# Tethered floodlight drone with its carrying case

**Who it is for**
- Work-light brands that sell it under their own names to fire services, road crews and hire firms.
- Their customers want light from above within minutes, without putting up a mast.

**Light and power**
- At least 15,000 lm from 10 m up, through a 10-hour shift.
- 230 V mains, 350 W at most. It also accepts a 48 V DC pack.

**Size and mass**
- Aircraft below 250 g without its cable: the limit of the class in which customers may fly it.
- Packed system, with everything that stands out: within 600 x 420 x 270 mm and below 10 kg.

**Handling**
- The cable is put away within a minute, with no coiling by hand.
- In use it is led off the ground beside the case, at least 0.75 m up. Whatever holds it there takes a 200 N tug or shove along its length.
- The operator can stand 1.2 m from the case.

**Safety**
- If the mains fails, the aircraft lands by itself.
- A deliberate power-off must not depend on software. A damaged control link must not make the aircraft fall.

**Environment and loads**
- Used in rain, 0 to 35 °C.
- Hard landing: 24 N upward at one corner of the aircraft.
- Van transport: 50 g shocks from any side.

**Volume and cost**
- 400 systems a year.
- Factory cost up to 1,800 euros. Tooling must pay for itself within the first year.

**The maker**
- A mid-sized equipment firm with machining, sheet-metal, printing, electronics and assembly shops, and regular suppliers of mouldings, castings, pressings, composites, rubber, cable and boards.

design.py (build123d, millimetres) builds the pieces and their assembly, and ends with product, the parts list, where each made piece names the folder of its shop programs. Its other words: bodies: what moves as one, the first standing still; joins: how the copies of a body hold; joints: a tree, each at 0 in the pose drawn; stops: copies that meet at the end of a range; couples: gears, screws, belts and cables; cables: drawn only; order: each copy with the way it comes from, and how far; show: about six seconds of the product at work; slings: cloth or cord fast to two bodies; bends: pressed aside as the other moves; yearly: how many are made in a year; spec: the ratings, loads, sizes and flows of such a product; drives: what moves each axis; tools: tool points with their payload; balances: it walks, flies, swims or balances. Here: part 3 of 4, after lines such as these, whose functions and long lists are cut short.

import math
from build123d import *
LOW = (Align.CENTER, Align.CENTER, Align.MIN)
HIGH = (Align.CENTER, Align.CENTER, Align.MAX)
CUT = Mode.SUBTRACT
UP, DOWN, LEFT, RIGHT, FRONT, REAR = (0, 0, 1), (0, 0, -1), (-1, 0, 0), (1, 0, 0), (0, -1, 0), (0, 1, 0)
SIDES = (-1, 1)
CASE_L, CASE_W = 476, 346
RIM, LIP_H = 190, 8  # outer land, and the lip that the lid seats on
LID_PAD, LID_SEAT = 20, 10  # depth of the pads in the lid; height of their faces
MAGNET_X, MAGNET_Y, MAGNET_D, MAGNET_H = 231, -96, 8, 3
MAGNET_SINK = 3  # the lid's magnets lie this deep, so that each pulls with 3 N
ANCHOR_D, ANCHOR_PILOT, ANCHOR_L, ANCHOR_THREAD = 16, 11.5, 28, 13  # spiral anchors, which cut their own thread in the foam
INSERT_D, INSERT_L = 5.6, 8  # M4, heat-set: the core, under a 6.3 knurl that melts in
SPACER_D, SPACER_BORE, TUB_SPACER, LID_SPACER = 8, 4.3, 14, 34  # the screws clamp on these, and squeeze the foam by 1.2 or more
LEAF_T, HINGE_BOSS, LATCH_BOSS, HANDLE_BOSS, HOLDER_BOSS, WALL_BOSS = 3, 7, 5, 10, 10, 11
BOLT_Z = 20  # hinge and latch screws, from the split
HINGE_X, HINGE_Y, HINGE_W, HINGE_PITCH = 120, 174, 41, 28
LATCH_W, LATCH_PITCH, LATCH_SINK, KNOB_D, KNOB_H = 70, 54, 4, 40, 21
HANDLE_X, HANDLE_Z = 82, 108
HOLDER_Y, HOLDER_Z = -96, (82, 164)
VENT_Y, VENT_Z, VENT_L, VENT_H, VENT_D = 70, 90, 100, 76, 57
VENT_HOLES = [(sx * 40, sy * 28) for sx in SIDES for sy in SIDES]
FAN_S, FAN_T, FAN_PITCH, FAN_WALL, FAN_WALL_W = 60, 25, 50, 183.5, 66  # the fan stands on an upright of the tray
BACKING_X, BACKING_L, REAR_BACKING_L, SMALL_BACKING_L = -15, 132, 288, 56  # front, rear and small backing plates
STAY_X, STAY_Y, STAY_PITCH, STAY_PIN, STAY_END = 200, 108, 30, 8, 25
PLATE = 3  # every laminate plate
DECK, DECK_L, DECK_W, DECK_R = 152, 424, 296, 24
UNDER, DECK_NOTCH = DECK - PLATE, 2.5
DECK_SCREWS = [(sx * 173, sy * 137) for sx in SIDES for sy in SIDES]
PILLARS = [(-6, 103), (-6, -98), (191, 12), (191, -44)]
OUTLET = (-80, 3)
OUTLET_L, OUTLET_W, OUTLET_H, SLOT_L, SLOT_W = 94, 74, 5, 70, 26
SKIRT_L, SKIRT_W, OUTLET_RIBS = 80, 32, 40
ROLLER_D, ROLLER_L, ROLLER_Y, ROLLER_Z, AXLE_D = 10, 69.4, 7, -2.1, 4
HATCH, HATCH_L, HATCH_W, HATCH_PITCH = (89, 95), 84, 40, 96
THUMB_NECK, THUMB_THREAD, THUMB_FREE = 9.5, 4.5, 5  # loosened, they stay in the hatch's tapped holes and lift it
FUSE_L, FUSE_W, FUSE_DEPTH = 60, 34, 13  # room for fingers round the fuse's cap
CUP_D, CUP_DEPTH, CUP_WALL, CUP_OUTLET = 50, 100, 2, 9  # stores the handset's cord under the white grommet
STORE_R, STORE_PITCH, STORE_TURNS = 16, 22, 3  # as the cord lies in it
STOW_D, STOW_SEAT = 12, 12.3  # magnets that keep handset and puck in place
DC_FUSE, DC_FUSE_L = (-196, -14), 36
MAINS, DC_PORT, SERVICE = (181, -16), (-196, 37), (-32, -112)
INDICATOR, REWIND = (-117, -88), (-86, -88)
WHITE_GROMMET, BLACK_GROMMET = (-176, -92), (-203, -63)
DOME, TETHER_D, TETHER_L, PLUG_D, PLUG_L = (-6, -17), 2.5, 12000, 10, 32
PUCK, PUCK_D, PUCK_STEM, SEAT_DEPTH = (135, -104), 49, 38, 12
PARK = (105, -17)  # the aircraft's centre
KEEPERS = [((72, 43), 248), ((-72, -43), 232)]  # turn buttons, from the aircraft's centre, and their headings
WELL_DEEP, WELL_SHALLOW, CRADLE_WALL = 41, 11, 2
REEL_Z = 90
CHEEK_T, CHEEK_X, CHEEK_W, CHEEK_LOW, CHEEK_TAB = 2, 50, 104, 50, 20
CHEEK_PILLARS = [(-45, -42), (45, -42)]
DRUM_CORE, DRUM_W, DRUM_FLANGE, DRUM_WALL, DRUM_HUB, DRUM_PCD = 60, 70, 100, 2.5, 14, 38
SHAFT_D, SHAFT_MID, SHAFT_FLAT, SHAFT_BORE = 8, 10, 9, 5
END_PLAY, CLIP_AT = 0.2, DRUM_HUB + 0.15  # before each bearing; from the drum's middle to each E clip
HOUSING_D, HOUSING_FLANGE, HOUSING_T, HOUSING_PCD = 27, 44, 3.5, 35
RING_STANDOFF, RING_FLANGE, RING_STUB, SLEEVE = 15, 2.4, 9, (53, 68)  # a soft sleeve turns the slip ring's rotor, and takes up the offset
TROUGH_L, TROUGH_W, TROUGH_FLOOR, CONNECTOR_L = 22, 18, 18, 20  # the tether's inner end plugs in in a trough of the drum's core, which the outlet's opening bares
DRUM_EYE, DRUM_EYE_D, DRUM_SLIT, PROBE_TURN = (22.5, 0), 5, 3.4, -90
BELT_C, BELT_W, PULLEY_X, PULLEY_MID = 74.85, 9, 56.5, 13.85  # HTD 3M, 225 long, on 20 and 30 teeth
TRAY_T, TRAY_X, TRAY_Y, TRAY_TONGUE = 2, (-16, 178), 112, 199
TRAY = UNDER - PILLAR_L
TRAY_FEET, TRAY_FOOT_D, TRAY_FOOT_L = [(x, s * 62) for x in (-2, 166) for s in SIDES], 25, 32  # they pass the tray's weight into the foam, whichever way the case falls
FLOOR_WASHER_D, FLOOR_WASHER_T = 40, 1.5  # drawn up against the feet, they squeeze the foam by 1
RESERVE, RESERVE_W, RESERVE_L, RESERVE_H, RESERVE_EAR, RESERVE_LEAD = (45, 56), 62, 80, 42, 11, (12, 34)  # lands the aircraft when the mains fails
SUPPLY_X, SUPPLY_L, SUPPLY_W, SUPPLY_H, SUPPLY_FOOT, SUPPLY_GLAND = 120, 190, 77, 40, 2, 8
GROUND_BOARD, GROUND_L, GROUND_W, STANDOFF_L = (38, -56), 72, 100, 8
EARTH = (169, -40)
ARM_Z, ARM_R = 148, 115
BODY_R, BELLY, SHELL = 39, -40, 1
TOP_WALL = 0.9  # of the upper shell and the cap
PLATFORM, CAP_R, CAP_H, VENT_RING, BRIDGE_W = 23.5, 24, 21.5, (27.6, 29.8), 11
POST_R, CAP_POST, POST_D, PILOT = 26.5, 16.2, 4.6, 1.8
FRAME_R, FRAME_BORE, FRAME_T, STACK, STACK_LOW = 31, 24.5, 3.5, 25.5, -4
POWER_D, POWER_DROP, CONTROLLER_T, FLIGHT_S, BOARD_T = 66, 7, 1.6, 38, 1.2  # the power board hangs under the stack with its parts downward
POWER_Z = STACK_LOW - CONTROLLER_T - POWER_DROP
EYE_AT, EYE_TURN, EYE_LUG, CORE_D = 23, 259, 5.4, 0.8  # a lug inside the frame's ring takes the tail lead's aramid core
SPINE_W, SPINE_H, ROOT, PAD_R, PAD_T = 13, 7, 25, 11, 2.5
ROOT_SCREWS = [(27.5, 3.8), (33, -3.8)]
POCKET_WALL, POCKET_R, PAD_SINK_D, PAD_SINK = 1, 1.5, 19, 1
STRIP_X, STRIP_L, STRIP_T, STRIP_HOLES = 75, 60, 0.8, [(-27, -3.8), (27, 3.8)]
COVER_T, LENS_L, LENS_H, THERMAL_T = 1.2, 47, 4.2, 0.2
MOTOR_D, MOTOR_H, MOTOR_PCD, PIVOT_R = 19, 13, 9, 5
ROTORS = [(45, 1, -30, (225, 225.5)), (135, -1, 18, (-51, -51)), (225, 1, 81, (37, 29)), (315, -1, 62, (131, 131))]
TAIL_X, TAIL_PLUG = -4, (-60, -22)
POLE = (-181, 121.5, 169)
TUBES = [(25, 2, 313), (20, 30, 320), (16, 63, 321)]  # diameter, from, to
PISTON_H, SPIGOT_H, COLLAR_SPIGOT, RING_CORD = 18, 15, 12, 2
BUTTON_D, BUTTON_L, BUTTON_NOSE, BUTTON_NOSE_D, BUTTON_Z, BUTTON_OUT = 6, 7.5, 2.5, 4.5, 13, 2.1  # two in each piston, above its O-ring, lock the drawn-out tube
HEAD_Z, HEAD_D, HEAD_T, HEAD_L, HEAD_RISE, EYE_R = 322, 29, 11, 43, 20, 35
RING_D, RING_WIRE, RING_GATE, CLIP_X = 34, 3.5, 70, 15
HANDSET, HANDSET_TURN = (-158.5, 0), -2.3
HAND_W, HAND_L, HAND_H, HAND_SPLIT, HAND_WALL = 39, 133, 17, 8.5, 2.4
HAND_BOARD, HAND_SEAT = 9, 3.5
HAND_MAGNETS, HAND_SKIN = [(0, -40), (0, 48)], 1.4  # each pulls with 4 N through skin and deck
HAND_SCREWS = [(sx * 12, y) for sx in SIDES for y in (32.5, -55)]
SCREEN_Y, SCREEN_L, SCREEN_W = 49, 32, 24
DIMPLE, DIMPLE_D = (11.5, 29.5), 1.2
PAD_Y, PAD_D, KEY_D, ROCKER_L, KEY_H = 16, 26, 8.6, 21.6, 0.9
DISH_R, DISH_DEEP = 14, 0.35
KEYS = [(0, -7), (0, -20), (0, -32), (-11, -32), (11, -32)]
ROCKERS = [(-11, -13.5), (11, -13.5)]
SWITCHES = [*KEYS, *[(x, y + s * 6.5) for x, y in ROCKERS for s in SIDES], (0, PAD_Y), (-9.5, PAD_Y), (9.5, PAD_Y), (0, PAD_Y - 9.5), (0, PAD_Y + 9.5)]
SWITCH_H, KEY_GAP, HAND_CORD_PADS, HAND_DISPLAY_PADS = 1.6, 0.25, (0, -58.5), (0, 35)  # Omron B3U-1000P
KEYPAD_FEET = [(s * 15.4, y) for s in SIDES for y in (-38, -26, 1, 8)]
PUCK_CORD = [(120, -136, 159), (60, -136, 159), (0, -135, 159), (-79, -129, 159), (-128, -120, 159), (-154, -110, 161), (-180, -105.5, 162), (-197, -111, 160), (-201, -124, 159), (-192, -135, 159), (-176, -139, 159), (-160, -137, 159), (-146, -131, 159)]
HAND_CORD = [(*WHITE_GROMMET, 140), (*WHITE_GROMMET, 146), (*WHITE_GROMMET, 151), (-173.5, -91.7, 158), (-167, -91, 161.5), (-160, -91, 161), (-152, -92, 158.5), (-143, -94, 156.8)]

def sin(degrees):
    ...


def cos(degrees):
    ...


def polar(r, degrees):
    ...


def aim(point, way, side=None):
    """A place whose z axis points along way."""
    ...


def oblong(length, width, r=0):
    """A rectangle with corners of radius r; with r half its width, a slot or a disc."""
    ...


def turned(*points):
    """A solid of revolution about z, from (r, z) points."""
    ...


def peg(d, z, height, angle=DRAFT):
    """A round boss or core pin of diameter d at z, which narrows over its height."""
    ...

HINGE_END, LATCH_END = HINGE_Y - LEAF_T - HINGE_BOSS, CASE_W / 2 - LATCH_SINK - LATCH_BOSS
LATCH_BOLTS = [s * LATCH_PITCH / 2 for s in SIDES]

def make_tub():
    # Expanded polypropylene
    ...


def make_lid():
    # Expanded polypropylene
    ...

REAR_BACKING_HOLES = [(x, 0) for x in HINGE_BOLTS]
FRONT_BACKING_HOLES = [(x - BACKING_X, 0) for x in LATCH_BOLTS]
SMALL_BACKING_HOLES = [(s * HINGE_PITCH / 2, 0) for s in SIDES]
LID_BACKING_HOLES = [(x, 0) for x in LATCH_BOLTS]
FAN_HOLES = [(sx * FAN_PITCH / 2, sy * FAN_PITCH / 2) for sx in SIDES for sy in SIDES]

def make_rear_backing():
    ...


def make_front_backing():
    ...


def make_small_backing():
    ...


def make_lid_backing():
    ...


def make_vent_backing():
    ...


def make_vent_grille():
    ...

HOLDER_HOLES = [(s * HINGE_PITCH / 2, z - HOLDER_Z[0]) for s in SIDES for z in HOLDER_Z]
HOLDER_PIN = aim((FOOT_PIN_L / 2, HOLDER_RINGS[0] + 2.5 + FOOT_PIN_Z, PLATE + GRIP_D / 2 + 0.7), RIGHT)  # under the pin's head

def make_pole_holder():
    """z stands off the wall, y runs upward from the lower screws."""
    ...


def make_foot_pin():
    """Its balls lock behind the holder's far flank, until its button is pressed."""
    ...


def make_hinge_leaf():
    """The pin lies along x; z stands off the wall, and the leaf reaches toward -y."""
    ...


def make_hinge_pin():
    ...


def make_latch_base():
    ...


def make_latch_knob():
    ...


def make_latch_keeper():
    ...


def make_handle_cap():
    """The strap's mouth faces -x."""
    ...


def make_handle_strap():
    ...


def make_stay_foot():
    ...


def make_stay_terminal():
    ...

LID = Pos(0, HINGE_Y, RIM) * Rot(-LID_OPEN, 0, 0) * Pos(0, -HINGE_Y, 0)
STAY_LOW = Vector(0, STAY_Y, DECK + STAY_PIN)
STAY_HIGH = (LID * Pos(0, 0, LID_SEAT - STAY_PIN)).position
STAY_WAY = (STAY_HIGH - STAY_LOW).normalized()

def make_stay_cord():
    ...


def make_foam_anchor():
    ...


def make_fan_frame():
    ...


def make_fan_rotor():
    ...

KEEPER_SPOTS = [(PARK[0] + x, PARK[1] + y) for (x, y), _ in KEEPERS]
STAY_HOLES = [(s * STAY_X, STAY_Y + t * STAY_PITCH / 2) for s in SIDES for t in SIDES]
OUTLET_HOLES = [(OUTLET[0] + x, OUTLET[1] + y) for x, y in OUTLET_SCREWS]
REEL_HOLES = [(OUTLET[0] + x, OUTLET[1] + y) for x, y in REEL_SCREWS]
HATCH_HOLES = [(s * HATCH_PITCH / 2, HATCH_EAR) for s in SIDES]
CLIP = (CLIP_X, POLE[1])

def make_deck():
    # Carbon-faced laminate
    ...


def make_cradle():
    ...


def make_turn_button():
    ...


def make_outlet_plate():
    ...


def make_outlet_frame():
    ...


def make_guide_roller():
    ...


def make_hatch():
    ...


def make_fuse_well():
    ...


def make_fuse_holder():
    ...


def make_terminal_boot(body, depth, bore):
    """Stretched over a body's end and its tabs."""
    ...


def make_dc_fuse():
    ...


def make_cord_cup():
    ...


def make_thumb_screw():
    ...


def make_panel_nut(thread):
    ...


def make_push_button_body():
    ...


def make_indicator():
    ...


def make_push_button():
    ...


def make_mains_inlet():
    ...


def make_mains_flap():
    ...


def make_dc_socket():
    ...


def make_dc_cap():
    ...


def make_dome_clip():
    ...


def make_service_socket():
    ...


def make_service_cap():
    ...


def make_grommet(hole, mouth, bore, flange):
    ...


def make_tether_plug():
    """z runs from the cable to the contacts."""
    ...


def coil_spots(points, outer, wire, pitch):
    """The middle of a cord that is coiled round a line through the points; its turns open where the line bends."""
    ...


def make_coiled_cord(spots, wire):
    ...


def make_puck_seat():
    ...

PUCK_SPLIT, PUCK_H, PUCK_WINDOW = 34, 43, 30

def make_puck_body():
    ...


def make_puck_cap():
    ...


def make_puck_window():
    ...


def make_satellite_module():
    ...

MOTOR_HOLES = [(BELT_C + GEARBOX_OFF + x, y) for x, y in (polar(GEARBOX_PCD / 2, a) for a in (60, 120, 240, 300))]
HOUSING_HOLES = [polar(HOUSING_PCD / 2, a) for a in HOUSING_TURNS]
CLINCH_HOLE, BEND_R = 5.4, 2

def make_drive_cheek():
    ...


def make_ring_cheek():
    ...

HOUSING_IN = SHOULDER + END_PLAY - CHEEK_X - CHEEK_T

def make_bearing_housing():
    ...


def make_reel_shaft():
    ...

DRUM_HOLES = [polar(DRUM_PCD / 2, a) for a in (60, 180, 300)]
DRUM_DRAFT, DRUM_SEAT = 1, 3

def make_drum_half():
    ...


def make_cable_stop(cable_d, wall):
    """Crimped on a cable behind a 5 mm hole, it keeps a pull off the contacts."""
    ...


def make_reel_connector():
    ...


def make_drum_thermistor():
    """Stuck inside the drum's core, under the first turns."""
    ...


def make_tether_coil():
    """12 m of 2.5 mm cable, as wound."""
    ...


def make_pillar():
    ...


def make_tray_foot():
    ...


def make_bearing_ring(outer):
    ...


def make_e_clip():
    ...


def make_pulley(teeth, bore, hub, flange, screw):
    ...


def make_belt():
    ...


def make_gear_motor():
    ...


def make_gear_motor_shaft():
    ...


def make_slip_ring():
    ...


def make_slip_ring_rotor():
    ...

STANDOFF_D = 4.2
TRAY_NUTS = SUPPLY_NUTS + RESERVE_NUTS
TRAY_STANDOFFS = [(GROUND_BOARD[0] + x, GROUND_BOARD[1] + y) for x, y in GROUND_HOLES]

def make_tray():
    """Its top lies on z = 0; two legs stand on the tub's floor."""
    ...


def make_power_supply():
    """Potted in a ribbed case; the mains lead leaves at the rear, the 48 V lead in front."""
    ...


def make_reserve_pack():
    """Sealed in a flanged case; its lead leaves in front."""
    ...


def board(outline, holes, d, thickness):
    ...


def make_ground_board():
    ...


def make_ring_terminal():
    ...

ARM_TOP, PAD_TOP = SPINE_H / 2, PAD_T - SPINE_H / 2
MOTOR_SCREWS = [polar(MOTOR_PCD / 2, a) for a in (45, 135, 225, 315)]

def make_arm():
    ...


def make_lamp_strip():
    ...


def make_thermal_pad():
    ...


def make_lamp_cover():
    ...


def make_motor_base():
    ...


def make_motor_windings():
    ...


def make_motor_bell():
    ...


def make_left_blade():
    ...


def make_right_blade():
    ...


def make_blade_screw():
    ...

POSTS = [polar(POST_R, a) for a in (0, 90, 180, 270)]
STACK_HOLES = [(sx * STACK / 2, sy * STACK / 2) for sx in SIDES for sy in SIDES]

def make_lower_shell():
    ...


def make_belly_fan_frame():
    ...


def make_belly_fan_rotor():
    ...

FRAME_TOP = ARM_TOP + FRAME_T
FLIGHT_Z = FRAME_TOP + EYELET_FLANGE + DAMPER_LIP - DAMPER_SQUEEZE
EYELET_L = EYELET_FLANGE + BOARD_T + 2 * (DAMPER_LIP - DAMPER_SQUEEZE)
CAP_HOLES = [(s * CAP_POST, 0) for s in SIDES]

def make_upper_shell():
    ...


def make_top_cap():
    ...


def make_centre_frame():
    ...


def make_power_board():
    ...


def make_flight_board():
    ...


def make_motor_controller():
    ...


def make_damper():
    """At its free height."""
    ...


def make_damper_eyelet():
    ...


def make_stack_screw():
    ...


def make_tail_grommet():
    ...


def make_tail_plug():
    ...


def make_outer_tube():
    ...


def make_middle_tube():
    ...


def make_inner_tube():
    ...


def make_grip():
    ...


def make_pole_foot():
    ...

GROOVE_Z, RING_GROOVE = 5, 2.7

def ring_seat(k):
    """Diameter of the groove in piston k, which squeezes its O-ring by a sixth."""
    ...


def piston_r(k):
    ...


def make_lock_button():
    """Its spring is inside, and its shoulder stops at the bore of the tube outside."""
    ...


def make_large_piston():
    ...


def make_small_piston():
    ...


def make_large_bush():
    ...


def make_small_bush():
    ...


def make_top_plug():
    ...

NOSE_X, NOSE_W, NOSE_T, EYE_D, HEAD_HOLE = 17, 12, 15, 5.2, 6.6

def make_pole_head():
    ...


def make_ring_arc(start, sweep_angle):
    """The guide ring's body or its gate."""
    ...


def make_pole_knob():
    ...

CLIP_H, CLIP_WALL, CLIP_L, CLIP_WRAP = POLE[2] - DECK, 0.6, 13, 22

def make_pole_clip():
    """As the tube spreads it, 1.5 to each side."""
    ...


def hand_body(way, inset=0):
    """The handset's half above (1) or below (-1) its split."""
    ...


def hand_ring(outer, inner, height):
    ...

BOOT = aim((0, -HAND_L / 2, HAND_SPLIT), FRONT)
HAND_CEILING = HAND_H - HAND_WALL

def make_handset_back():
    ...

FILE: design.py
def key_outlines(grow):
    with BuildSketch() as keys:
        with Locations((0, PAD_Y)):
            Circle(PAD_D / 2 + grow)
        with Locations(*KEYS):
            Circle(KEY_D / 2 + grow)
        with Locations(*ROCKERS):
            SlotOverall(ROCKER_L + 2 * grow, KEY_D + 2 * grow, rotation=90)
    return keys.sketch


def make_handset_front():
    with BuildPart() as front:
        add(hand_body(1))
        add(hand_body(1, HAND_WALL), mode=CUT)
        add(hand_ring(1.15, HAND_WALL + 1, 1.4), mode=CUT)  # takes the tongue
        extrude(Pos(0, 0, HAND_CEILING) * key_outlines(0.25), HAND_WALL, mode=CUT)
        with Locations((0, SCREEN_Y, HAND_H)):
            Box(SCREEN_L + 0.5, SCREEN_W + 0.5, 1, align=HIGH, mode=CUT)
            Box(SCREEN_L - 3, SCREEN_W - 9, HAND_WALL, align=HIGH, mode=CUT)
        with Locations(DIMPLE):
            add(peg(DIMPLE_D, HAND_H, -0.6), mode=CUT)
        with Locations(*HAND_SCREWS):
            add(peg(POST_D, HAND_CEILING, HAND_BOARD + BOARD_T - HAND_CEILING))
            add(peg(PILOT + 0.1, HAND_BOARD + BOARD_T, 5.4, 0.6), mode=CUT)
        with Locations(BOOT):
            Cylinder(3, 6, mode=CUT)
    return front.part


def make_keypad():
    mat, board_top = HAND_CEILING - 1, HAND_BOARD + BOARD_T
    with BuildPart() as keypad:
        with BuildSketch(Plane.XY.offset(mat)) as plan:
            with Locations((0, -4.5)):
                Rectangle(33.4, 71)
            fillet(plan.vertices().group_by(Axis.Y)[-1], 14)
        extrude(amount=1)
        extrude(Pos(0, 0, HAND_CEILING) * key_outlines(0), HAND_WALL + KEY_H)
        fillet(keypad.edges().group_by(Axis.Z)[-1], 0.6)
        with Locations(*[(x, y, HAND_H + KEY_H - DISH_DEEP + DISH_R) for x, y in SWITCHES[:-4]]):  # dished keys
            Sphere(DISH_R, mode=CUT)
        with Locations((0, PAD_Y, HAND_CEILING)):  # frees the centre key
            add(turned((5.5, 0), (6.6, 0), (6.6, 4), (5.5, 4)), mode=CUT)
        with Locations(*[(x, y, mat) for x, y in SWITCHES]):  # plungers
            Cylinder(1.25, mat - board_top - SWITCH_H - KEY_GAP, align=HIGH)
        with Locations(*[(x, y, mat) for x, y in KEYPAD_FEET]):
            Cylinder(1.1, mat - board_top, align=HIGH)
    return keypad.part


def make_handset_board():
    return board(oblong(33.6, 122, 1.5), HAND_SCREWS, 2.4, BOARD_T)


def make_screen_window():
    with BuildPart() as window:
        Box(SCREEN_L, SCREEN_W, 1, align=LOW)
    return window.part


def make_display():
    with BuildPart() as display:
        Box(SCREEN_L, SCREEN_W - 3, 1.6, align=HIGH)
    return display.part


def make_cord_boot():
    with BuildPart() as boot:
        add(turned((1.2, -3.6), (4, -3.6), (4, -2.5), (3, -2.5), (3, 0.1), (4, 0.1), (2.1, 12.5), (1.2, 12.5)))
        for z in range(2, 11, 2):  # ribs
            add(make_sleeve(9, 6.6 - 0.3 * z, z, z + 0.8), mode=CUT)
    return boot.part


# ======================================================================== Standard parts
HEADS = {("pan", 2): (4, 1.6), ("pan", 2.2): (4.2, 1.83), ("pan", 4.8): (9.1, 3.98), ("button", 3): (5.7, 1.65), ("button", 4): (7.6, 2.2), ("button", 6): (10.5, 3.3), ("sunk", 3): (6.72, 1.86), ("sunk", 4): (8.96, 2.48)}


def make_screw(head, d, length):
    across, high = HEADS[head, d]
    r, top = across / 2, 0 if head == "sunk" else high
    tip = [(0.2, -length), (d / 2, 0.8 * d - length)] if d in (2.2, 4.8) else [(0.38 * d, -length), (d / 2, 0.12 * d - length)]
    with BuildPart() as screw:
        if head == "sunk":
            add(turned((0, -length), *tip, (d / 2, -high), (r, 0), (0, 0)))
        else:
            add(turned((0, -length), *tip, (d / 2, 0), (r, 0), (r, 0.35 * high), (0.8 * r, 0.75 * high), (0.5 * r, high), (0, high)))
        with BuildSketch(Plane.XY.offset(top)):
            if head == "pan":
                Rectangle(d, 0.25 * d)
                Rectangle(0.25 * d, d)
            else:
                RegularPolygon(0.32 * d, 6, major_radius=False)
        extrude(amount=-0.6 * high, mode=CUT)
    return screw.part


def make_nut(d, flats, height, collar_h=0):
    with BuildPart() as nut:
        with BuildSketch():
            RegularPolygon(flats / 2, 6, major_radius=False)
        extrude(amount=height)
        if collar_h:
            Cylinder(0.47 * flats, height + collar_h, align=LOW)
        Hole(d / 2)
    return nut.part


def make_sleeve(outer, bore, start, end):
    return turned((bore / 2, start), (outer / 2, start), (outer / 2, end), (bore / 2, end))


def make_magnet(d):
    with BuildPart() as magnet:
        Cylinder(d / 2, MAGNET_H, align=LOW)
    return magnet.part


def make_spacer(length):
    with BuildPart() as sleeve:
        Cylinder(SPACER_D / 2, length, align=LOW)
        chamfer(sleeve.edges().filter_by(GeomType.CIRCLE), 0.2)
        Cylinder(SPACER_BORE / 2, length, align=LOW, mode=CUT)
        chamfer(sleeve.edges().filter_by(GeomType.CIRCLE).sort_by(SortBy.RADIUS)[:2], 0.15)
    return sleeve.part


def make_set_screw(d, length):
    with BuildPart() as screw:
        Cylinder(d / 2, length, align=HIGH)
        with BuildSketch():
            RegularPolygon(d / 4, 6, major_radius=False)
        extrude(amount=-0.4 * length, mode=CUT)
    return screw.part


def make_clinch_nut():
    return turned((2, -0.9), (CLINCH_HOLE / 2, -0.9), (CLINCH_HOLE / 2, 0), (3.95, 0), (3.95, 2), (2, 2))


def make_pivot_screw():
    with BuildPart() as screw:
        add(turned((0, -10), (1.5, -10), (1.5, 0), (2, 0), (2, PLATE + 0.55), (4, PLATE + 0.55), (4, PLATE + 2), (3.4, PLATE + 2.5), (0, PLATE + 2.5)))
        with BuildSketch(Plane.XY.offset(PLATE + 2.5)):
            RegularPolygon(1, 6, major_radius=False)
        extrude(amount=-1.5, mode=CUT)
    return screw.part


def make_o_ring(k):
    with BuildPart() as ring:
        Torus((ring_seat(k) + RING_CORD) / 2, RING_CORD / 2)
    return ring.part


# ======================================================================== Places
FLIP = Rot(180, 0, 0)
END_WALL = CASE_L / 2 - WALL_BOSS - TUB_SPACER
HINGES = [aim((s * HINGE_X, HINGE_Y, 0), REAR, LEFT) for s in SIDES]
LATCH = aim((0, LATCH_SINK - CASE_W / 2, 0), FRONT, RIGHT)
ON_RIM = Pos(0, 0, RIM)

REAR_BACKING = aim((0, HINGE_END - TUB_SPACER, RIM - BOLT_Z), FRONT, RIGHT)
FRONT_BACKING = aim((BACKING_X, TUB_SPACER - LATCH_END, RIM - BOLT_Z), REAR, RIGHT)
HANDLE_BACKINGS = [aim((s * HANDLE_X, HANDLE_BOSS + TUB_SPACER - CASE_W / 2, HANDLE_Z), REAR, RIGHT) for s in SIDES]
HOLDER_BACKINGS = [aim((HOLDER_BOSS + TUB_SPACER - CASE_L / 2, HOLDER_Y, z), RIGHT, REAR) for z in HOLDER_Z]
LID_BACKINGS = [LID * aim((s * HINGE_X, HINGE_END - LID_SPACER, BOLT_Z), FRONT, RIGHT) for s in SIDES]
LID_LATCH_BACKING = LID * aim((0, LID_SPACER - LATCH_END, BOLT_Z), REAR, RIGHT)
VENT_BACKINGS = [aim((s * END_WALL, VENT_Y, VENT_Z), (-s, 0, 0), REAR) for s in SIDES]
GRILLES = [aim((s * CASE_L / 2, VENT_Y, VENT_Z), (s, 0, 0), REAR) for s in SIDES]
HOLDER = aim((-CASE_L / 2, HOLDER_Y, HOLDER_Z[0]), LEFT, FRONT)
FAN = aim((FAN_WALL + FAN_T, VENT_Y, VENT_Z), LEFT, REAR)
DECK_FEET = [aim((s * STAY_X, STAY_Y, DECK), UP, (s, 0, 0)) for s in SIDES]
LID_FEET = [LID * aim((s * STAY_X, 0, LID_SEAT), DOWN, (s, 0, 0)) for s in SIDES]
STAY_STARTS = [aim(STAY_LOW + Vector(s * STAY_X, 0, 0), STAY_WAY, RIGHT) for s in SIDES]
STAY_ENDS = [aim(STAY_HIGH + Vector(s * STAY_X, 0, 0), -STAY_WAY, RIGHT) for s in SIDES]
FOOT_HOLES = [(0, s * STAY_PITCH / 2) for s in SIDES]
REEL = aim((*OUTLET, REEL_Z), RIGHT, REAR)
CHEEK_FACES = [REEL * Rot(0, 180, 0) * Pos(0, 0, CHEEK_X + CHEEK_T), REEL * Pos(0, 0, CHEEK_X + CHEEK_T)]  # outward, left and right
GEAR_MOTOR = REEL * FLIP * Pos(BELT_C, 0, CHEEK_X)
DRUM_PULLEY, MOTOR_PULLEY = REEL * FLIP * Pos(0, 0, PULLEY_X), REEL * FLIP * Pos(BELT_C, 0, PULLEY_X)
SLIP_RING = CHEEK_FACES[1] * Pos(0, 0, HOUSING_T + RING_STANDOFF)
CONNECTOR = REEL * Pos(TROUGH_FLOOR, 0, 0) * Rot(0, DRUM_DRAFT, 0) * aim((0, 0, TROUGH_L / 2), RIGHT, REAR)
TETHER_STOP = REEL * Pos(*DRUM_EYE, -TROUGH_L - DRUM_WALL)
PROBE = REEL * FLIP * Rot(0, 0, PROBE_TURN)  # in the half where the tether leaves the core
ROLLER_AXES = [aim((OUTLET[0], OUTLET[1] + s * ROLLER_Y, DECK + ROLLER_Z), RIGHT) for s in SIDES]
GROUND_TOP = TRAY - TRAY_T + STANDOFF_L + 1.6
FOOT_LOW = TRAY - TRAY_T - TRAY_FOOT_L
RESERVE_AT = Pos(*RESERVE, TRAY)
EARTH_LUG = Pos(*EARTH, TRAY) * Rot(0, 0, 180)
FUSE = Pos(*HATCH, UNDER - FUSE_DEPTH)
INLET_BOOT, FUSE_BOOT = Pos(*MAINS, DECK - 17) * Rot(0, 0, 115), FUSE * Pos(0, 0, -13) * Rot(0, 0, -25)
CORD_CUP = Pos(*WHITE_GROMMET, UNDER)
CORD_STOP = CORD_CUP * aim((CUP_D / 2 - CUP_WALL, 0, CUP_OUTLET - CUP_DEPTH), RIGHT)
TETHER_PLUG = aim((DOME[0], DOME[1] - 23, DECK + PLUG_D / 2), FRONT)
PUCK_AT = Pos(*PUCK, DECK - SEAT_DEPTH)
STORE_FLOOR = 4.5 + CUP_WALL - CUP_DEPTH
STORED_CORD = [(9, 7, STORE_FLOOR), *[(*polar(STORE_R, 90 + 45 * k), STORE_FLOOR + max(k - 4, 0) * STORE_PITCH / 8) for k in range(8 * STORE_TURNS + 3)], (-11, -9, -29), (-3, -8, -24), (0, -2, -16)]
PUCK_COIL = coil_spots(PUCK_CORD, 14, 3.3, 3.6)
HAND_COIL = coil_spots([(CORD_CUP * Pos(p)).position for p in STORED_CORD] + HAND_CORD, 9, 2.2, 2.5)  # 420 long; it draws out through the grommet to 1.5 m
HAND = Pos(*HANDSET, DECK) * Rot(0, 0, HANDSET_TURN)
STAFF = aim(POLE, RIGHT, (0, -cos(HEAD_RISE), sin(HEAD_RISE)))
BUTTONS = [STAFF * aim((0, s * (piston_r(k) - BUTTON_L), TUBES[k][1] - PISTON_H + BUTTON_Z), (0, s, 0)) for k in (1, 2) for s in SIDES]
RING_WAY = Vector(-sin(20), 0, -cos(20))
RING = STAFF * aim(Vector(EYE_R, 0, HEAD_Z + NOSE_T / 2) + RING_WAY * ((RING_D - RING_WIRE) / 2 - 0.65), RING_WAY.cross(Vector(REAR)), RING_WAY)
AIR = Pos(*PARK, ARM_Z)
POWER, COOLER = AIR * Pos(0, 0, POWER_Z) * FLIP, AIR * Pos(0, 0, BELLY + SHELL)
EYE = AIR * Pos(*polar(EYE_AT, EYE_TURN), FRAME_TOP)
ARMS = [AIR * Rot(0, 0, heading) for heading, *_ in ROTORS]
STRIPS = [arm * Pos(STRIP_X, 0, -ARM_TOP - THERMAL_T) * FLIP for arm in ARMS]
MOTORS = [arm * Pos(ARM_R, 0, PAD_TOP) for arm in ARMS]
BELLS = [Pos(motor.position) * Rot(0, 0, turn) for motor, (_, _, turn, _) in zip(MOTORS, ROTORS)]
PIVOTS = [bell * Pos(s * PIVOT_R, 0, MOTOR_H) for bell in BELLS for s in (1, -1)]
HEADINGS = [heading for *_, pair in ROTORS for heading in pair]
HANDS = [hand for _, hand, *_ in ROTORS for _ in SIDES]
BLADES = [Pos(pivot.position) * Pos(0, 0, 0.05) * Rot(0, 0, heading) for pivot, heading in zip(PIVOTS, HEADINGS)]


def at_holes(places, holes, z=0):
    return [place * Pos(x, y, z) for place in places for x, y in holes]


def spots(points, z):
    return [Pos(x, y, z) for x, y in points]


def each(piece, places):
    return [place * piece for place in places]


if __name__ == "__main__":
    leaf, foot, terminal = make_hinge_leaf(), make_stay_foot(), make_stay_terminal()
    screw_m4x8, screw_m4x12, screw_m2x6 = make_screw("button", 4, 8), make_screw("sunk", 4, 12), make_screw("pan", 2, 6)
    nut_m3, nut_m4 = make_nut(3, 5.5, 2.4, 1.6), make_nut(4, 7, 3.2, 1.8)
    wall_screws = [*at_holes([REAR_BACKING], REAR_BACKING_HOLES, PLATE), *at_holes([FRONT_BACKING], FRONT_BACKING_HOLES, PLATE),
                   *at_holes(HANDLE_BACKINGS + HOLDER_BACKINGS, SMALL_BACKING_HOLES, PLATE), *at_holes(VENT_BACKINGS, VENT_HOLES, PLATE)]
    lid_screws = [*at_holes(LID_BACKINGS, SMALL_BACKING_HOLES, PLATE), *at_holes([LID_LATCH_BACKING], LID_BACKING_HOLES, PLATE)]
    assembly = Compound(children=[
        Location() * make_tub(),  # Tub-1
        LID * make_lid(),  # Lid-1
        *each(leaf, [ON_RIM * hinge for hinge in HINGES] + [LID * hinge * Rot(0, 0, 180) for hinge in HINGES]),  # Hinge leaf
        *each(make_hinge_pin(), [ON_RIM * hinge for hinge in HINGES]),  # Hinge pin
        ON_RIM * LATCH * make_latch_base(),  # Latch base-1
        ON_RIM * LATCH * make_latch_knob(),  # Latch knob-1
        LID * LATCH * make_latch_keeper(),  # Latch keeper-1
        *each(make_handle_cap(), [aim((s * HANDLE_X, -CASE_W / 2, HANDLE_Z), FRONT, (s, 0, 0)) for s in SIDES]),  # Handle cap
        aim((0, -CASE_W / 2, HANDLE_Z), FRONT, RIGHT) * make_handle_strap(),  # Handle strap-1
        HOLDER * make_pole_holder(),  # Pole holder-1
        HOLDER * HOLDER_PIN * make_foot_pin(),  # Foot pin-1
        *each(make_vent_grille(), GRILLES),  # Vent grille
        *each(make_sleeve(INSERT_D, 4, -INSERT_L, 0), [place * FLIP for place in at_holes(GRILLES, VENT_HOLES, -WALL_BOSS) + at_holes([HOLDER], HOLDER_HOLES, -HOLDER_BOSS) + at_holes([Pos(*HATCH, UNDER)], HATCH_HOLES, -THUMB_FREE - INSERT_L)]),  # Insert
        REAR_BACKING * make_rear_backing(),  # Rear backing-1
        FRONT_BACKING * make_front_backing(),  # Front backing-1
        *each(make_small_backing(), HANDLE_BACKINGS + HOLDER_BACKINGS + LID_BACKINGS),  # Small backing
        LID_LATCH_BACKING * make_lid_backing(),  # Lid backing-1
        *each(make_vent_backing(), VENT_BACKINGS),  # Vent backing
        *each(make_screw("sunk", 4, 25), wall_screws),  # Wall screw
        *each(make_screw("sunk", 4, 45), lid_screws),  # Lid screw
        *each(make_spacer(TUB_SPACER), [place * Pos(0, 0, -PLATE - TUB_SPACER) for place in wall_screws]),  # Tub spacer
        *each(make_spacer(LID_SPACER), [place * Pos(0, 0, -PLATE - LID_SPACER) for place in lid_screws]),  # Lid spacer
        FAN * make_fan_frame(),  # Fan frame-1
        FAN * make_fan_rotor(),  # Fan rotor-1
        *each(make_screw("pan", 4.8, 13), at_holes([FAN], FAN_HOLES, FAN_T + TRAY_T)),  # Fan screw
        *each(make_magnet(MAGNET_D), [base * Pos(s * MAGNET_X, MAGNET_Y, 0) for base in (Pos(0, 0, RIM - MAGNET_H), LID * Pos(0, 0, MAGNET_SINK)) for s in SIDES]),  # Magnet
        *each(make_foam_anchor(), spots(DECK_SCREWS, UNDER) + at_holes(LID_FEET, FOOT_HOLES)),  # Foam anchor
        *each(foot, DECK_FEET + LID_FEET),  # Stay foot
        *each(terminal, STAY_STARTS + STAY_ENDS),  # Stay terminal
        *each(make_stay_cord(), STAY_STARTS),  # Stay cord
        *each(make_screw("button", 3, 12), [place * aim((-5, 0, STAY_PIN), LEFT) for place in DECK_FEET + LID_FEET]),  # Stay pin
        *each(make_screw("button", 4, 10), at_holes(DECK_FEET + LID_FEET, FOOT_HOLES, 1.8)),  # Stay screw
        *each(nut_m4, [place * FLIP for place in spots(STAY_HOLES, UNDER)]),  # Stay nut

        Pos(0, 0, UNDER) * make_deck(),  # Deck-1
        *each(screw_m4x12, spots(DECK_SCREWS + PILLARS, DECK)),  # Deck screw
        Pos(*PARK, UNDER) * make_cradle(),  # Cradle-1
        *each(make_turn_button(), [Pos(*spot, DECK) * Rot(0, 0, heading) for spot, (_, heading) in zip(KEEPER_SPOTS, KEEPERS)]),  # Turn button
        *each(make_sleeve(9, 4.3, 0, 0.5), spots(KEEPER_SPOTS, DECK + PLATE)),  # Wave washer
        *each(make_pivot_screw(), spots(KEEPER_SPOTS, DECK)),  # Pivot screw
        *each(nut_m3, [place * FLIP for place in spots(KEEPER_SPOTS, UNDER - CRADLE_WALL) + spots([CLIP], UNDER)]),  # Deck nut
        Pos(*CLIP, DECK) * make_pole_clip(),  # Pole clip-1
        Pos(*CLIP, DECK + CLIP_WALL) * make_screw("button", 3, 8),  # Clip screw-1
        Pos(*OUTLET, DECK) * make_outlet_frame(),  # Outlet frame-1
        Pos(*OUTLET, DECK + OUTLET_H) * make_outlet_plate(),  # Outlet plate-1
        *each(make_guide_roller(), [axis * Pos(0, 0, -ROLLER_L / 2) for axis in ROLLER_AXES]),  # Guide roller
        *each(turned((0, 0), (AXLE_D / 2, 0), (AXLE_D / 2, SKIRT_L), (0, SKIRT_L)), [axis * Pos(0, 0, -SKIRT_L / 2) for axis in ROLLER_AXES]),  # Roller axle
        *each(make_screw("sunk", 4, 16), spots(OUTLET_HOLES, DECK + OUTLET_H + PLATE)),  # Outlet screw
        Pos(*HATCH, UNDER) * make_hatch(),  # Hatch-1
        Pos(*HATCH, UNDER) * make_fuse_well(),  # Fuse well-1
        *each(make_thumb_screw(), at_holes([Pos(*HATCH, DECK)], HATCH_HOLES)),  # Thumb screw
        FUSE * make_fuse_holder(),  # Fuse holder-1
        FUSE * Pos(0, 0, -2) * make_panel_nut(12),  # Fuse nut-1
        FUSE_BOOT * make_terminal_boot(10, 27, 6.2),  # Fuse boot-1
        Pos(*MAINS, DECK) * make_mains_inlet(),  # Mains inlet-1
        Pos(*MAINS, DECK) * make_mains_flap(),  # Mains flap-1
        Pos(*MAINS, UNDER) * make_panel_nut(26),  # Mains nut-1
        INLET_BOOT * make_terminal_boot(22, 32, 15),  # Inlet boot-1
        Pos(*DC_PORT, DECK) * make_dc_socket(),  # DC socket-1
        Pos(*DC_PORT, DECK) * make_dc_cap(),  # DC cap-1
        Pos(*DC_PORT, UNDER) * make_panel_nut(20),  # DC nut-1
        Pos(*DC_FUSE, UNDER) * make_dc_fuse(),  # DC fuse-1
        Pos(*SERVICE, DECK) * make_service_socket(),  # Service socket-1
        Pos(*SERVICE, DECK) * make_service_cap(),  # Service cap-1
        Pos(*INDICATOR, DECK) * make_indicator(),  # Power indicator-1
        Pos(*INDICATOR, DECK) * make_push_button(),  # Indicator lens-1
        Pos(*REWIND, DECK) * make_push_button_body(),  # Switch body-1
        Pos(*REWIND, DECK) * make_push_button(),  # Rewind button-1
        *each(make_panel_nut(16), spots([INDICATOR, REWIND, SERVICE], UNDER)),  # Panel nut
        Pos(*WHITE_GROMMET, DECK) * make_grommet(18, 14, 13, 23),  # White grommet-1
        CORD_CUP * make_cord_cup(),  # Cord cup-1
        CORD_STOP * make_cable_stop(2.2, CUP_WALL),  # Cord stop-1
        Pos(*BLACK_GROMMET, DECK) * make_grommet(8, 5, 2.8, 12),  # Black grommet-1
        Pos(*DOME, DECK) * make_dome_clip(),  # Tether clip-1
        TETHER_PLUG * make_tether_plug(),  # Tether plug-1

        REEL * Pos(0, 0, -CHEEK_X - CHEEK_T) * make_drive_cheek(),  # Drive cheek-1
        REEL * Rot(0, 180, 0) * Pos(0, 0, -CHEEK_X - CHEEK_T) * make_ring_cheek(),  # Ring cheek-1
        *each(make_clinch_nut(), [place * FLIP for place in spots(sorted(OUTLET_HOLES + REEL_HOLES), UNDER - CHEEK_T) + spots(TRAY_NUTS, TRAY - TRAY_T)]),  # Clinch nut
        *each(screw_m4x8, spots(REEL_HOLES, DECK)),  # Reel screw
        *each(make_bearing_housing(), CHEEK_FACES),  # Bearing housing
        *each(make_bearing_ring(True), [face * Pos(0, 0, HOUSING_IN) for face in CHEEK_FACES]),  # Bearing outer ring
        *each(make_bearing_ring(False), [face * Pos(0, 0, HOUSING_IN) for face in CHEEK_FACES]),  # Bearing inner ring
        *each(make_screw("button", 3, 10), at_holes(CHEEK_FACES[:1], HOUSING_HOLES, HOUSING_T) + [place * FLIP for place in at_holes(CHEEK_FACES[1:], HOUSING_HOLES, -CHEEK_T)]),  # Housing screw
        *each(make_nut(3, 5.5, RING_STANDOFF), at_holes(CHEEK_FACES[1:], HOUSING_HOLES, HOUSING_T)),  # Ring standoff
        *each(make_screw("button", 3, 8), at_holes([SLIP_RING], HOUSING_HOLES, RING_FLANGE)),  # Slip ring screw
        *each(nut_m3, [place * FLIP for place in at_holes(CHEEK_FACES[:1], HOUSING_HOLES, -CHEEK_T)]),  # Housing nut
        REEL * make_reel_shaft(),  # Reel shaft-1
        *each(make_drum_half(), [REEL, REEL * FLIP]),  # Drum half
        *each(make_screw("button", 3, 10), at_holes([REEL], DRUM_HOLES, DRUM_WALL)),  # Drum screw
        *each(nut_m3, at_holes([REEL * FLIP], DRUM_HOLES, DRUM_WALL)),  # Drum nut
        *each(make_e_clip(), [side * Pos(0, 0, CLIP_AT) for side in (REEL, REEL * FLIP)]),  # E clip
        REEL * make_tether_coil(),  # Tether coil-1
        TETHER_STOP * make_cable_stop(TETHER_D, DRUM_WALL),  # Tether stop-1
        CONNECTOR * make_reel_connector(),  # Reel connector-1
        PROBE * make_drum_thermistor(),  # Drum thermistor-1
        GEAR_MOTOR * make_gear_motor(),  # Gear motor-1
        GEAR_MOTOR * make_gear_motor_shaft(),  # Gear motor shaft-1
        *each(make_screw("button", 3, 5), at_holes([REEL * FLIP], MOTOR_HOLES, CHEEK_X + CHEEK_T)),  # Gear motor screw
        DRUM_PULLEY * make_pulley(30, SHAFT_D, 20, 32, 4),  # Drum pulley-1
        MOTOR_PULLEY * make_pulley(20, 6, 14, 23, 3),  # Motor pulley-1
        DRUM_PULLEY * aim((SHAFT_D / 2 - 0.5 + 6, 0, 3.75), RIGHT) * make_set_screw(4, 6),  # Drum set screw-1
        MOTOR_PULLEY * aim((2.5 + 4, 0, 3.75), RIGHT) * make_set_screw(3, 4),  # Motor set screw-1
        DRUM_PULLEY * Pos(0, 0, PULLEY_MID) * make_belt(),  # Belt-1
        SLIP_RING * make_slip_ring(),  # Slip ring-1
        SLIP_RING * make_slip_ring_rotor(),  # Slip ring rotor-1
        REEL * make_sleeve(11.5, 7.6, *SLEEVE),  # Drive sleeve-1
        *each(make_pillar(), spots(PILLARS, TRAY) + at_holes([REEL], CHEEK_PILLARS, -CHEEK_X)),  # Pillar
        *each(screw_m4x8, [place * FLIP for place in spots(PILLARS, TRAY - TRAY_T)] + at_holes(CHEEK_FACES, CHEEK_PILLARS)),  # Pillar screw
        Pos(0, 0, TRAY) * make_tray(),  # Tray-1
        *each(make_tray_foot(), spots(TRAY_FEET, FOOT_LOW)),  # Tray foot
        *each(make_sleeve(FLOOR_WASHER_D, 6.4, -FLOOR_WASHER_T, 0), spots(TRAY_FEET, FOOT_LOW)),  # Floor washer
        *each(make_screw("button", 6, 12), spots(TRAY_FEET, TRAY) + [place * FLIP for place in spots(TRAY_FEET, FOOT_LOW - FLOOR_WASHER_T)]),  # Foot screw
        Pos(SUPPLY_X, 0, TRAY) * make_power_supply(),  # Power supply-1
        RESERVE_AT * make_reserve_pack(),  # Reserve pack-1
        *each(screw_m4x8, spots(TRAY_NUTS, TRAY + SUPPLY_FOOT)),  # Supply screw
        *each(make_sleeve(STANDOFF_D, 3, 0, STANDOFF_L), spots(TRAY_STANDOFFS, TRAY - TRAY_T)),  # Standoff
        Pos(*GROUND_BOARD, GROUND_TOP - 1.6) * make_ground_board(),  # Ground board-1
        *each(make_screw("button", 3, 6), spots(TRAY_STANDOFFS, GROUND_TOP)),  # Board screw
        Pos(*EARTH, TRAY - TRAY_T) * turned((0, 0), (2, 0), (2, 11.5), (1.6, 12), (0, 12)),  # Earth stud-1
        EARTH_LUG * make_ring_terminal(),  # Earth terminal-1
        Pos(*EARTH, TRAY + 0.8) * nut_m4,  # Earth nut-1

        AIR * make_centre_frame(),  # Centre frame-1
        *each(make_arm(), ARMS),  # Arm
        *each(make_screw("pan", 2, 8), at_holes(ARMS, ROOT_SCREWS, FRAME_TOP)),  # Arm screw
        *each(make_thermal_pad(), [strip * Pos(0, 0, -THERMAL_T) for strip in STRIPS]),  # Thermal pad
        *each(make_lamp_strip(), STRIPS),  # Lamp strip
        *each(make_lamp_cover(), [strip * Pos(0, 0, STRIP_T) for strip in STRIPS]),  # Lamp cover
        *each(screw_m2x6, at_holes(STRIPS, STRIP_HOLES, STRIP_T + COVER_T)),  # Lamp screw
        *each(make_motor_base(), MOTORS),  # Motor base
        *each(make_motor_windings(), MOTORS),  # Motor windings
        *each(make_motor_bell(), BELLS),  # Motor bell
        *each(make_screw("pan", 2, 4), [place * FLIP for place in at_holes(MOTORS, MOTOR_SCREWS, PAD_SINK - PAD_T)]),  # Motor screw
        *each(make_left_blade(), [place for place, hand in zip(BLADES, HANDS) if hand > 0]),  # Left blade
        *each(make_right_blade(), [place for place, hand in zip(BLADES, HANDS) if hand < 0]),  # Right blade
        *each(make_blade_screw(), PIVOTS),  # Blade screw
        AIR * make_lower_shell(),  # Lower shell-1
        AIR * make_upper_shell(),  # Upper shell-1
        AIR * Pos(0, 0, PLATFORM) * make_top_cap(),  # Top cap-1
        *each(make_screw("pan", 2.2, 13), [place * FLIP for place in at_holes([AIR], POSTS, ARM_TOP - SHELL)]),  # Shell screw
        *each(make_screw("pan", 2.2, 6.5), [place * FLIP for place in at_holes([AIR], CAP_HOLES, PLATFORM - TOP_WALL)]),  # Cap screw
        POWER * make_power_board(),  # Power board-1
        *each(make_screw("pan", 2, 4), at_holes([POWER], STACK_HOLES, BOARD_T)),  # Power board screw
        COOLER * make_belly_fan_frame(),  # Belly fan frame-1
        COOLER * make_belly_fan_rotor(),  # Belly fan rotor-1
        AIR * Pos(0, 0, STACK_LOW - CONTROLLER_T) * make_motor_controller(),  # Motor controller-1
        AIR * Pos(0, 0, FLIGHT_Z) * make_flight_board(),  # Flight board-1
        *each(make_damper(), at_holes([AIR], STACK_HOLES, FLIGHT_Z)),  # Damper
        *each(make_damper_eyelet(), at_holes([AIR], STACK_HOLES, FRAME_TOP)),  # Damper eyelet
        *each(make_stack_screw(), at_holes([AIR], STACK_HOLES, FRAME_TOP + EYELET_L)),  # Stack screw
        *each(make_nut(2, 4, POWER_DROP), at_holes([AIR], STACK_HOLES, POWER_Z)),  # Stack standoff
        *each(make_satellite_module(), [AIR * Pos(0, 0, PLATFORM), PUCK_AT * Pos(0, 0, 28)]),  # Satellite module
        AIR * aim((TAIL_X, -BODY_R, 0), FRONT) * make_tail_grommet(),  # Tail grommet-1
        EYE * make_sleeve(3.5, CORE_D, 0, 3),  # Tail stop-1
        AIR * Pos(TAIL_X, *TAIL_PLUG) * make_tail_plug(),  # Tail plug-1

        STAFF * make_outer_tube(),  # Outer tube-1
        STAFF * make_middle_tube(),  # Middle tube-1
        STAFF * make_inner_tube(),  # Inner tube-1
        STAFF * make_grip(),  # Grip-1
        STAFF * make_pole_foot(),  # Pole foot-1
        STAFF * Pos(0, 0, TUBES[1][1] - PISTON_H) * make_large_piston(),  # Large piston-1
        STAFF * Pos(0, 0, TUBES[2][1] - PISTON_H) * make_small_piston(),  # Small piston-1
        *each(make_lock_button(), BUTTONS),  # Lock button
        STAFF * Pos(0, 0, TUBES[1][1] - PISTON_H + GROOVE_Z + RING_GROOVE / 2) * make_o_ring(1),  # Large O ring-1
        STAFF * Pos(0, 0, TUBES[2][1] - PISTON_H + GROOVE_Z + RING_GROOVE / 2) * make_o_ring(2),  # Small O ring-1
        STAFF * Pos(0, 0, TUBES[0][2]) * make_large_bush(),  # Large bush-1
        STAFF * Pos(0, 0, TUBES[1][2]) * make_small_bush(),  # Small bush-1
        STAFF * Pos(0, 0, TUBES[2][2]) * make_top_plug(),  # Top plug-1
        STAFF * Pos(0, 0, HEAD_Z) * make_pole_head(),  # Pole head-1
        STAFF * Pos(0, 0, HEAD_Z + HEAD_T) * make_pole_knob(),  # Pole knob-1
        RING * make_ring_arc(RING_GATE / 2, 360 - RING_GATE),  # Guide ring-1
        RING * make_ring_arc(-RING_GATE / 2, RING_GATE),  # Ring gate-1

        HAND * make_handset_back(),  # Handset back-1
        HAND * make_handset_front(),  # Handset front-1
        HAND * make_keypad(),  # Keypad-1
        HAND * Pos(0, 0, HAND_BOARD) * make_handset_board(),  # Handset board-1
        HAND * Pos(0, SCREEN_Y, HAND_CEILING) * make_display(),  # Display-1
        HAND * Pos(0, SCREEN_Y, HAND_H - 1) * make_screen_window(),  # Screen window-1
        HAND * BOOT * make_cord_boot(),  # Cord boot-1
        *each(make_screw("pan", 2.2, 9.5), [place * FLIP for place in at_holes([HAND], HAND_SCREWS, HAND_BOARD - HAND_SEAT)]),  # Handset screw

        Location() * make_coiled_cord(HAND_COIL, 2.2),  # Handset cord-1
        Pos(*PUCK, DECK) * make_puck_seat(),  # Puck seat-1
        PUCK_AT * make_puck_body(),  # Puck body-1
        PUCK_AT * Pos(0, 0, PUCK_SPLIT) * make_puck_cap(),  # Puck cap-1
        PUCK_AT * Pos(0, 0, PUCK_H - 2.5) * make_puck_window(),  # Puck window-1
        Location() * make_coiled_cord(PUCK_COIL, 3.3),  # Puck cord-1
        *each(make_magnet(STOW_D), [*at_holes([HAND], HAND_MAGNETS, HAND_SKIN), *at_holes([HAND], HAND_MAGNETS, -PLATE - MAGNET_H), PUCK_AT * Pos(0, 0, 1.6), PUCK_AT * Pos(0, 0, -1.6 - MAGNET_H)]),  # Stowing magnet
    ])


# ======================================================================== Product
def copies(piece, first, last=None):
    """Copies 1 to first, or first to last."""
    return [f"{piece}-{k}" for k in (range(1, first + 1) if last is None else range(first, last + 1))]


def one(*pieces):
    return [f"{piece}-1" for piece in pieces]


def xyz(point):
    return [round(v, 5) for v in (point.position if isinstance(point, Location) else Vector(point))]


def way(place, x, y, z):
    return xyz((place * Pos(x, y, z)).position - place.position)


def thread(d, pitch, start, end, male=False):
    return {"male": male, "d": d, "pitch": pitch, "from": xyz(start), "to": xyz(end)}


def tapped(d, pitch, holes, start, end):
    return [thread(d, pitch, (x, y, start), (x, y, end)) for x, y in holes]


def made(name, material, finish, **more):
    return {name: {"folder": name.lower().replace(" ", "_"), "material": material, "finish": finish, **more}}


def unit(name, sold_as, material, finish, grams, **more):
    return {name: {"bought": sold_as, "material": material, "finish": finish, "grams": grams, **more}}


def stock(name, size, finish=None, **more):
    return {name: {"bought": size, **({"finish": finish} if finish else {}), **more}}


def put(names, source=None, travel=30, **more):
    return {"put": names if isinstance(names, list) else [names], **({"from": xyz(source), "travel": travel} if source else {}), **more}


def group(name, *steps):
    return {"group": name, "steps": list(steps)}


def joint(name, kind, on, at, axis, **more):
    return {"name": name, "type": kind, "on": on, "moves": name, "at": xyz(at), "axis": xyz(axis), **more}


def cable(d, finish, body, *points, place=Location()):
    """A cable through points on one body; it leaves each toward the next."""
    path = [(place * Pos(p)).position for p in points]
    ways = [(path[min(k + 1, len(path) - 1)] - path[max(k - 1, 0)]).normalized() for k in range(len(path))]
    return {"d": d, "finish": finish, "through": [[body, xyz(p), xyz(w)] for p, w in zip(path, ways)]}


FOAM, CARBON, BLACK, GREY, RUBBER = "#a3a3a3 plastic", "#4a4a4d plastic", "black plastic", "#4c535b plastic", "black rubber"
DARK_STEEL, LAMINATE, STAINLESS, ALLOY, TUBING = "blackened steel", "phenolic laminate", "stainless steel", "aluminium 6061-T6", "aluminium 6063-T6"
HINGE, ROTARY_LATCH, HANDLE = "nylon butt hinge 41 x 59, tapped M4", "quarter-turn rotary case latch 70 x 59 with friction brake and keeper", "strap handle 214 with two end caps"
PILOT_LAMP, SPRING_RING, FAN_UNIT = "panel indicator lamp 16 mm, LED, 12 V DC, blue", "spring-gate ring 34 x 3.5", "brushless motor fan 60 x 60 x 25, 12 V 1.8 W, 38 m3/h"
INLET, DC_UNIT, SERVICE_UNIT = "sealed mains inlet 250 V 10 A, M26, with spring flap", "sealed DC socket 60 V 10 A, M20, with rubber cap", "hooded USB service socket, M16, with rubber cap"
SWITCH, GEARED, RING_UNIT = "panel push button 16 mm, latching, flush, 3 A, lit 12 V", "spur gear motor 30:1, 37 mm with 6 mm D shaft and Hall encoder, 12 V 1 A, 200 rpm, 0.18 N m", "capsule slip ring 22 mm, 2 x 10 A and 4 x 2 A"
OUTRUNNER, TAIL = "brushless outrunner motor 1504, 700 KV, 24 V, open bell for folding blades", "push-pull cable socket 11 mm, 4 poles, 60 V 10 A, on a moulded lead"
COOLER_UNIT = "brushless motor fan 30 x 30 x 7, 24 V 0.7 W, 6 m3/h"

PIECES = {
    **made("Tub", "foam", FOAM), **made("Lid", "foam", FOAM),
    **made("Deck", LAMINATE, CARBON), **made("Hatch", LAMINATE, CARBON), **made("Outlet plate", LAMINATE, "#525255 plastic"),
    **made("Rear backing", LAMINATE, BLACK), **made("Front backing", LAMINATE, BLACK), **made("Small backing", LAMINATE, BLACK), **made("Lid backing", LAMINATE, BLACK), **made("Vent backing", LAMINATE, BLACK),
    **made("Vent grille", "ABS", BLACK), **made("Pole holder", "PA12", "#3c3e42 plastic"), **made("Outlet frame", "PA12", BLACK), **made("Fuse well", "PA12", BLACK), **made("Cord cup", "PA12", BLACK),
    **made("Cradle", "ABS", BLACK), **made("Turn button", "acetal (POM)", "#2c2d31 plastic"), **made("Guide roller", "acetal (POM)", BLACK),
    **made("Drive cheek", "galvanised steel DX51D", "zinc steel"), **made("Ring cheek", "galvanised steel DX51D", "zinc steel"), **made("Tray", "galvanised steel DX51D", "zinc steel"),
    **made("Bearing housing", ALLOY, "aluminium"), **made("Reel shaft", "stainless steel 303", STAINLESS), **made("Drum half", "PA6-GF30", BLACK), **made("Pillar", "stainless steel 303", STAINLESS),
    **made("Tray foot", "PA6", BLACK),
    **made("Ground board", "FR4", "green"), **made("Power board", "FR4", "green"), **made("Flight board", "FR4", "green"), **made("Lamp strip", "FR4", "white"), **made("Handset board", "FR4", "green"),
    **made("Centre frame", "PA6-GF30", BLACK), **made("Arm", ALLOY, "aluminium"), **made("Lamp cover", "PC", "clear"),
    **made("Left blade", "PA6-GF30", "#5a5e63 plastic"), **made("Right blade", "PA6-GF30", "#5a5e63 plastic"),
    **made("Lower shell", "PC-ABS", GREY), **made("Upper shell", "PC-ABS", GREY), **made("Top cap", "PC-ABS", GREY),
    **made("Outer tube", TUBING, "#0a78b4 anodised"), **made("Middle tube", TUBING, "#0a78b4 anodised"), **made("Inner tube", TUBING, "#0a78b4 anodised"), **made("Grip", "rubber EPDM", "#232326 rubber"),
    **made("Pole foot", "PA6", BLACK), **made("Large piston", "PA6", BLACK), **made("Small piston", "PA6", BLACK), **made("Large bush", "PA6", BLACK), **made("Small bush", "PA6", BLACK),
    **made("Top plug", ALLOY, "aluminium"), **made("Pole head", ALLOY, "black anodised"),
    **made("Handset back", "ABS", "#6f7375 plastic"), **made("Handset front", "ABS", "#6f7375 plastic"), **made("Keypad", "silicone", "#7d8183 rubber"), **made("Screen window", "acrylic", "clear"),
    **made("Puck seat", "PA12", "#33363a plastic"), **made("Puck body", "PA12", GREY), **made("Puck cap", "PA12", GREY), **made("Puck window", "acrylic", "#262628 plastic"),

    **unit("Hinge leaf", HINGE, "PA6", BLACK, 6, threads=tapped(4, 0.7, [(x, -BOLT_Z) for x, _ in SMALL_BACKING_HOLES], -10, 0)), **unit("Hinge pin", HINGE, STAINLESS, STAINLESS, 2.2),
    **unit("Latch base", ROTARY_LATCH, "zinc", BLACK, 60, threads=tapped(4, 0.7, [(x, -BOLT_Z) for x in LATCH_BOLTS], -LATCH_BOSS, 3)), **unit("Latch knob", ROTARY_LATCH, "zinc", "#3b3e44 paint", 70),
    **unit("Latch keeper", "keeper of the rotary case latch, 70 x 29", "zinc", BLACK, 45, threads=tapped(4, 0.7, [(x, BOLT_Z) for x in LATCH_BOLTS], -LATCH_BOSS, 3)),
    **unit("Handle cap", HANDLE, "PA6", BLACK, 16, threads=tapped(4, 0.7, SMALL_BACKING_HOLES, -10, 0)), **unit("Handle strap", HANDLE, "PVC on spring steel", RUBBER, 45),
    **unit("Stay foot", "deck hinge 43 x 13, pin M3", STAINLESS, STAINLESS, 10, threads=[thread(3, 0.5, (3.2, 0, STAY_PIN), (6.5, 0, STAY_PIN))]),
    **unit("Stay terminal", "swaged eye terminal for 1.5 mm wire rope", STAINLESS, STAINLESS, 7), **unit("Stay cord", "coated wire rope 1.5 mm", "stainless steel cord", BLACK, 1.5, flexible=True),
    **unit("Insert", "knurled heat-set insert M4 x 8 for a 5.6 hole", "brass", "brass", 1, threads=tapped(4, 0.7, [(0, 0)], 0, -INSERT_L)),
    **unit("Tub spacer", "aluminium round spacer M4 x 14, plain, outside 8", "aluminium", "aluminium", 1.35), **unit("Lid spacer", "aluminium round spacer M4 x 34, plain, outside 8", "aluminium", "aluminium", 3.3),
    **unit("Foam anchor", "screw-in spiral foam anchor 16 x 28, tapped M4", "PA6", BLACK, 4, threads=[*tapped(4, 0.7, [(0, 0)], 0, -ANCHOR_THREAD), thread(ANCHOR_D, -6, (0, 0, 0), (0, 0, -ANCHOR_L), True)]),
    **unit("Fan frame", FAN_UNIT, "PBT", BLACK, 38), **unit("Fan rotor", FAN_UNIT, "PBT", "dark grey plastic", 26),
    **unit("Belly fan frame", COOLER_UNIT, "PBT", BLACK, 3.2), **unit("Belly fan rotor", COOLER_UNIT, "PBT", "dark grey plastic", 2.3),
    **unit("Pivot screw", "low-head shoulder screw 4 x 3.5, M3", STAINLESS, STAINLESS, 1.6, threads=[thread(3, 0.5, (0, 0, 0), (0, 0, -10), True)]),
    **unit("Wave washer", "wave spring washer 4.3 x 9 x 0.3, 1.1 free, 50 N at 0.5 high", "stainless spring steel", STAINLESS, 0.12),
    **unit("Thumb screw", "captive domed knurled thumb screw M4 x 14, necked to 3", "steel and PA6", BLACK, 2.5, threads=[thread(4, 0.7, (0, 0, -THUMB_NECK), (0, 0, -THUMB_NECK - THUMB_THREAD), True)]),
    **unit("Fuse holder", "sealed panel fuse holder 5 x 20 with slotted cap and fuse T4 A 250 V", "PBT", BLACK, 7, threads=[thread(12, 1, (0, 0, 0), (0, 0, -12), True)]),
    **unit("Fuse nut", "panel nut M12 x 1", "PA6", BLACK, 0.4, threads=tapped(12, 1, [(0, 0)], 0, -3)),
    **unit("Fuse boot", "angled insulating boot for a panel fuse holder", "rubber", RUBBER, 2), **unit("Inlet boot", "angled insulating boot for a 22 mm inlet", "rubber", RUBBER, 6),
    **unit("DC fuse", "sealed in-line holder with blade fuse 10 A 58 V, self-adhesive", "PA6", BLACK, 9),
    **unit("Mains inlet", INLET, "PA6", "#2b2c30 plastic", 28, threads=[thread(26, 1.5, (0, 0, 0), (0, 0, -16), True)]), **unit("Mains flap", INLET, "PA6", "#2b2c30 plastic", 4),
    **unit("Mains nut", "panel nut M26 x 1.5", "PA6", BLACK, 1, threads=tapped(26, 1.5, [(0, 0)], 0, -3)),
    **unit("DC socket", DC_UNIT, "PA6", BLACK, 18, threads=[thread(20, 1, (0, 0, 0), (0, 0, -14), True)]), **unit("DC cap", DC_UNIT, "rubber", RUBBER, 2.5),
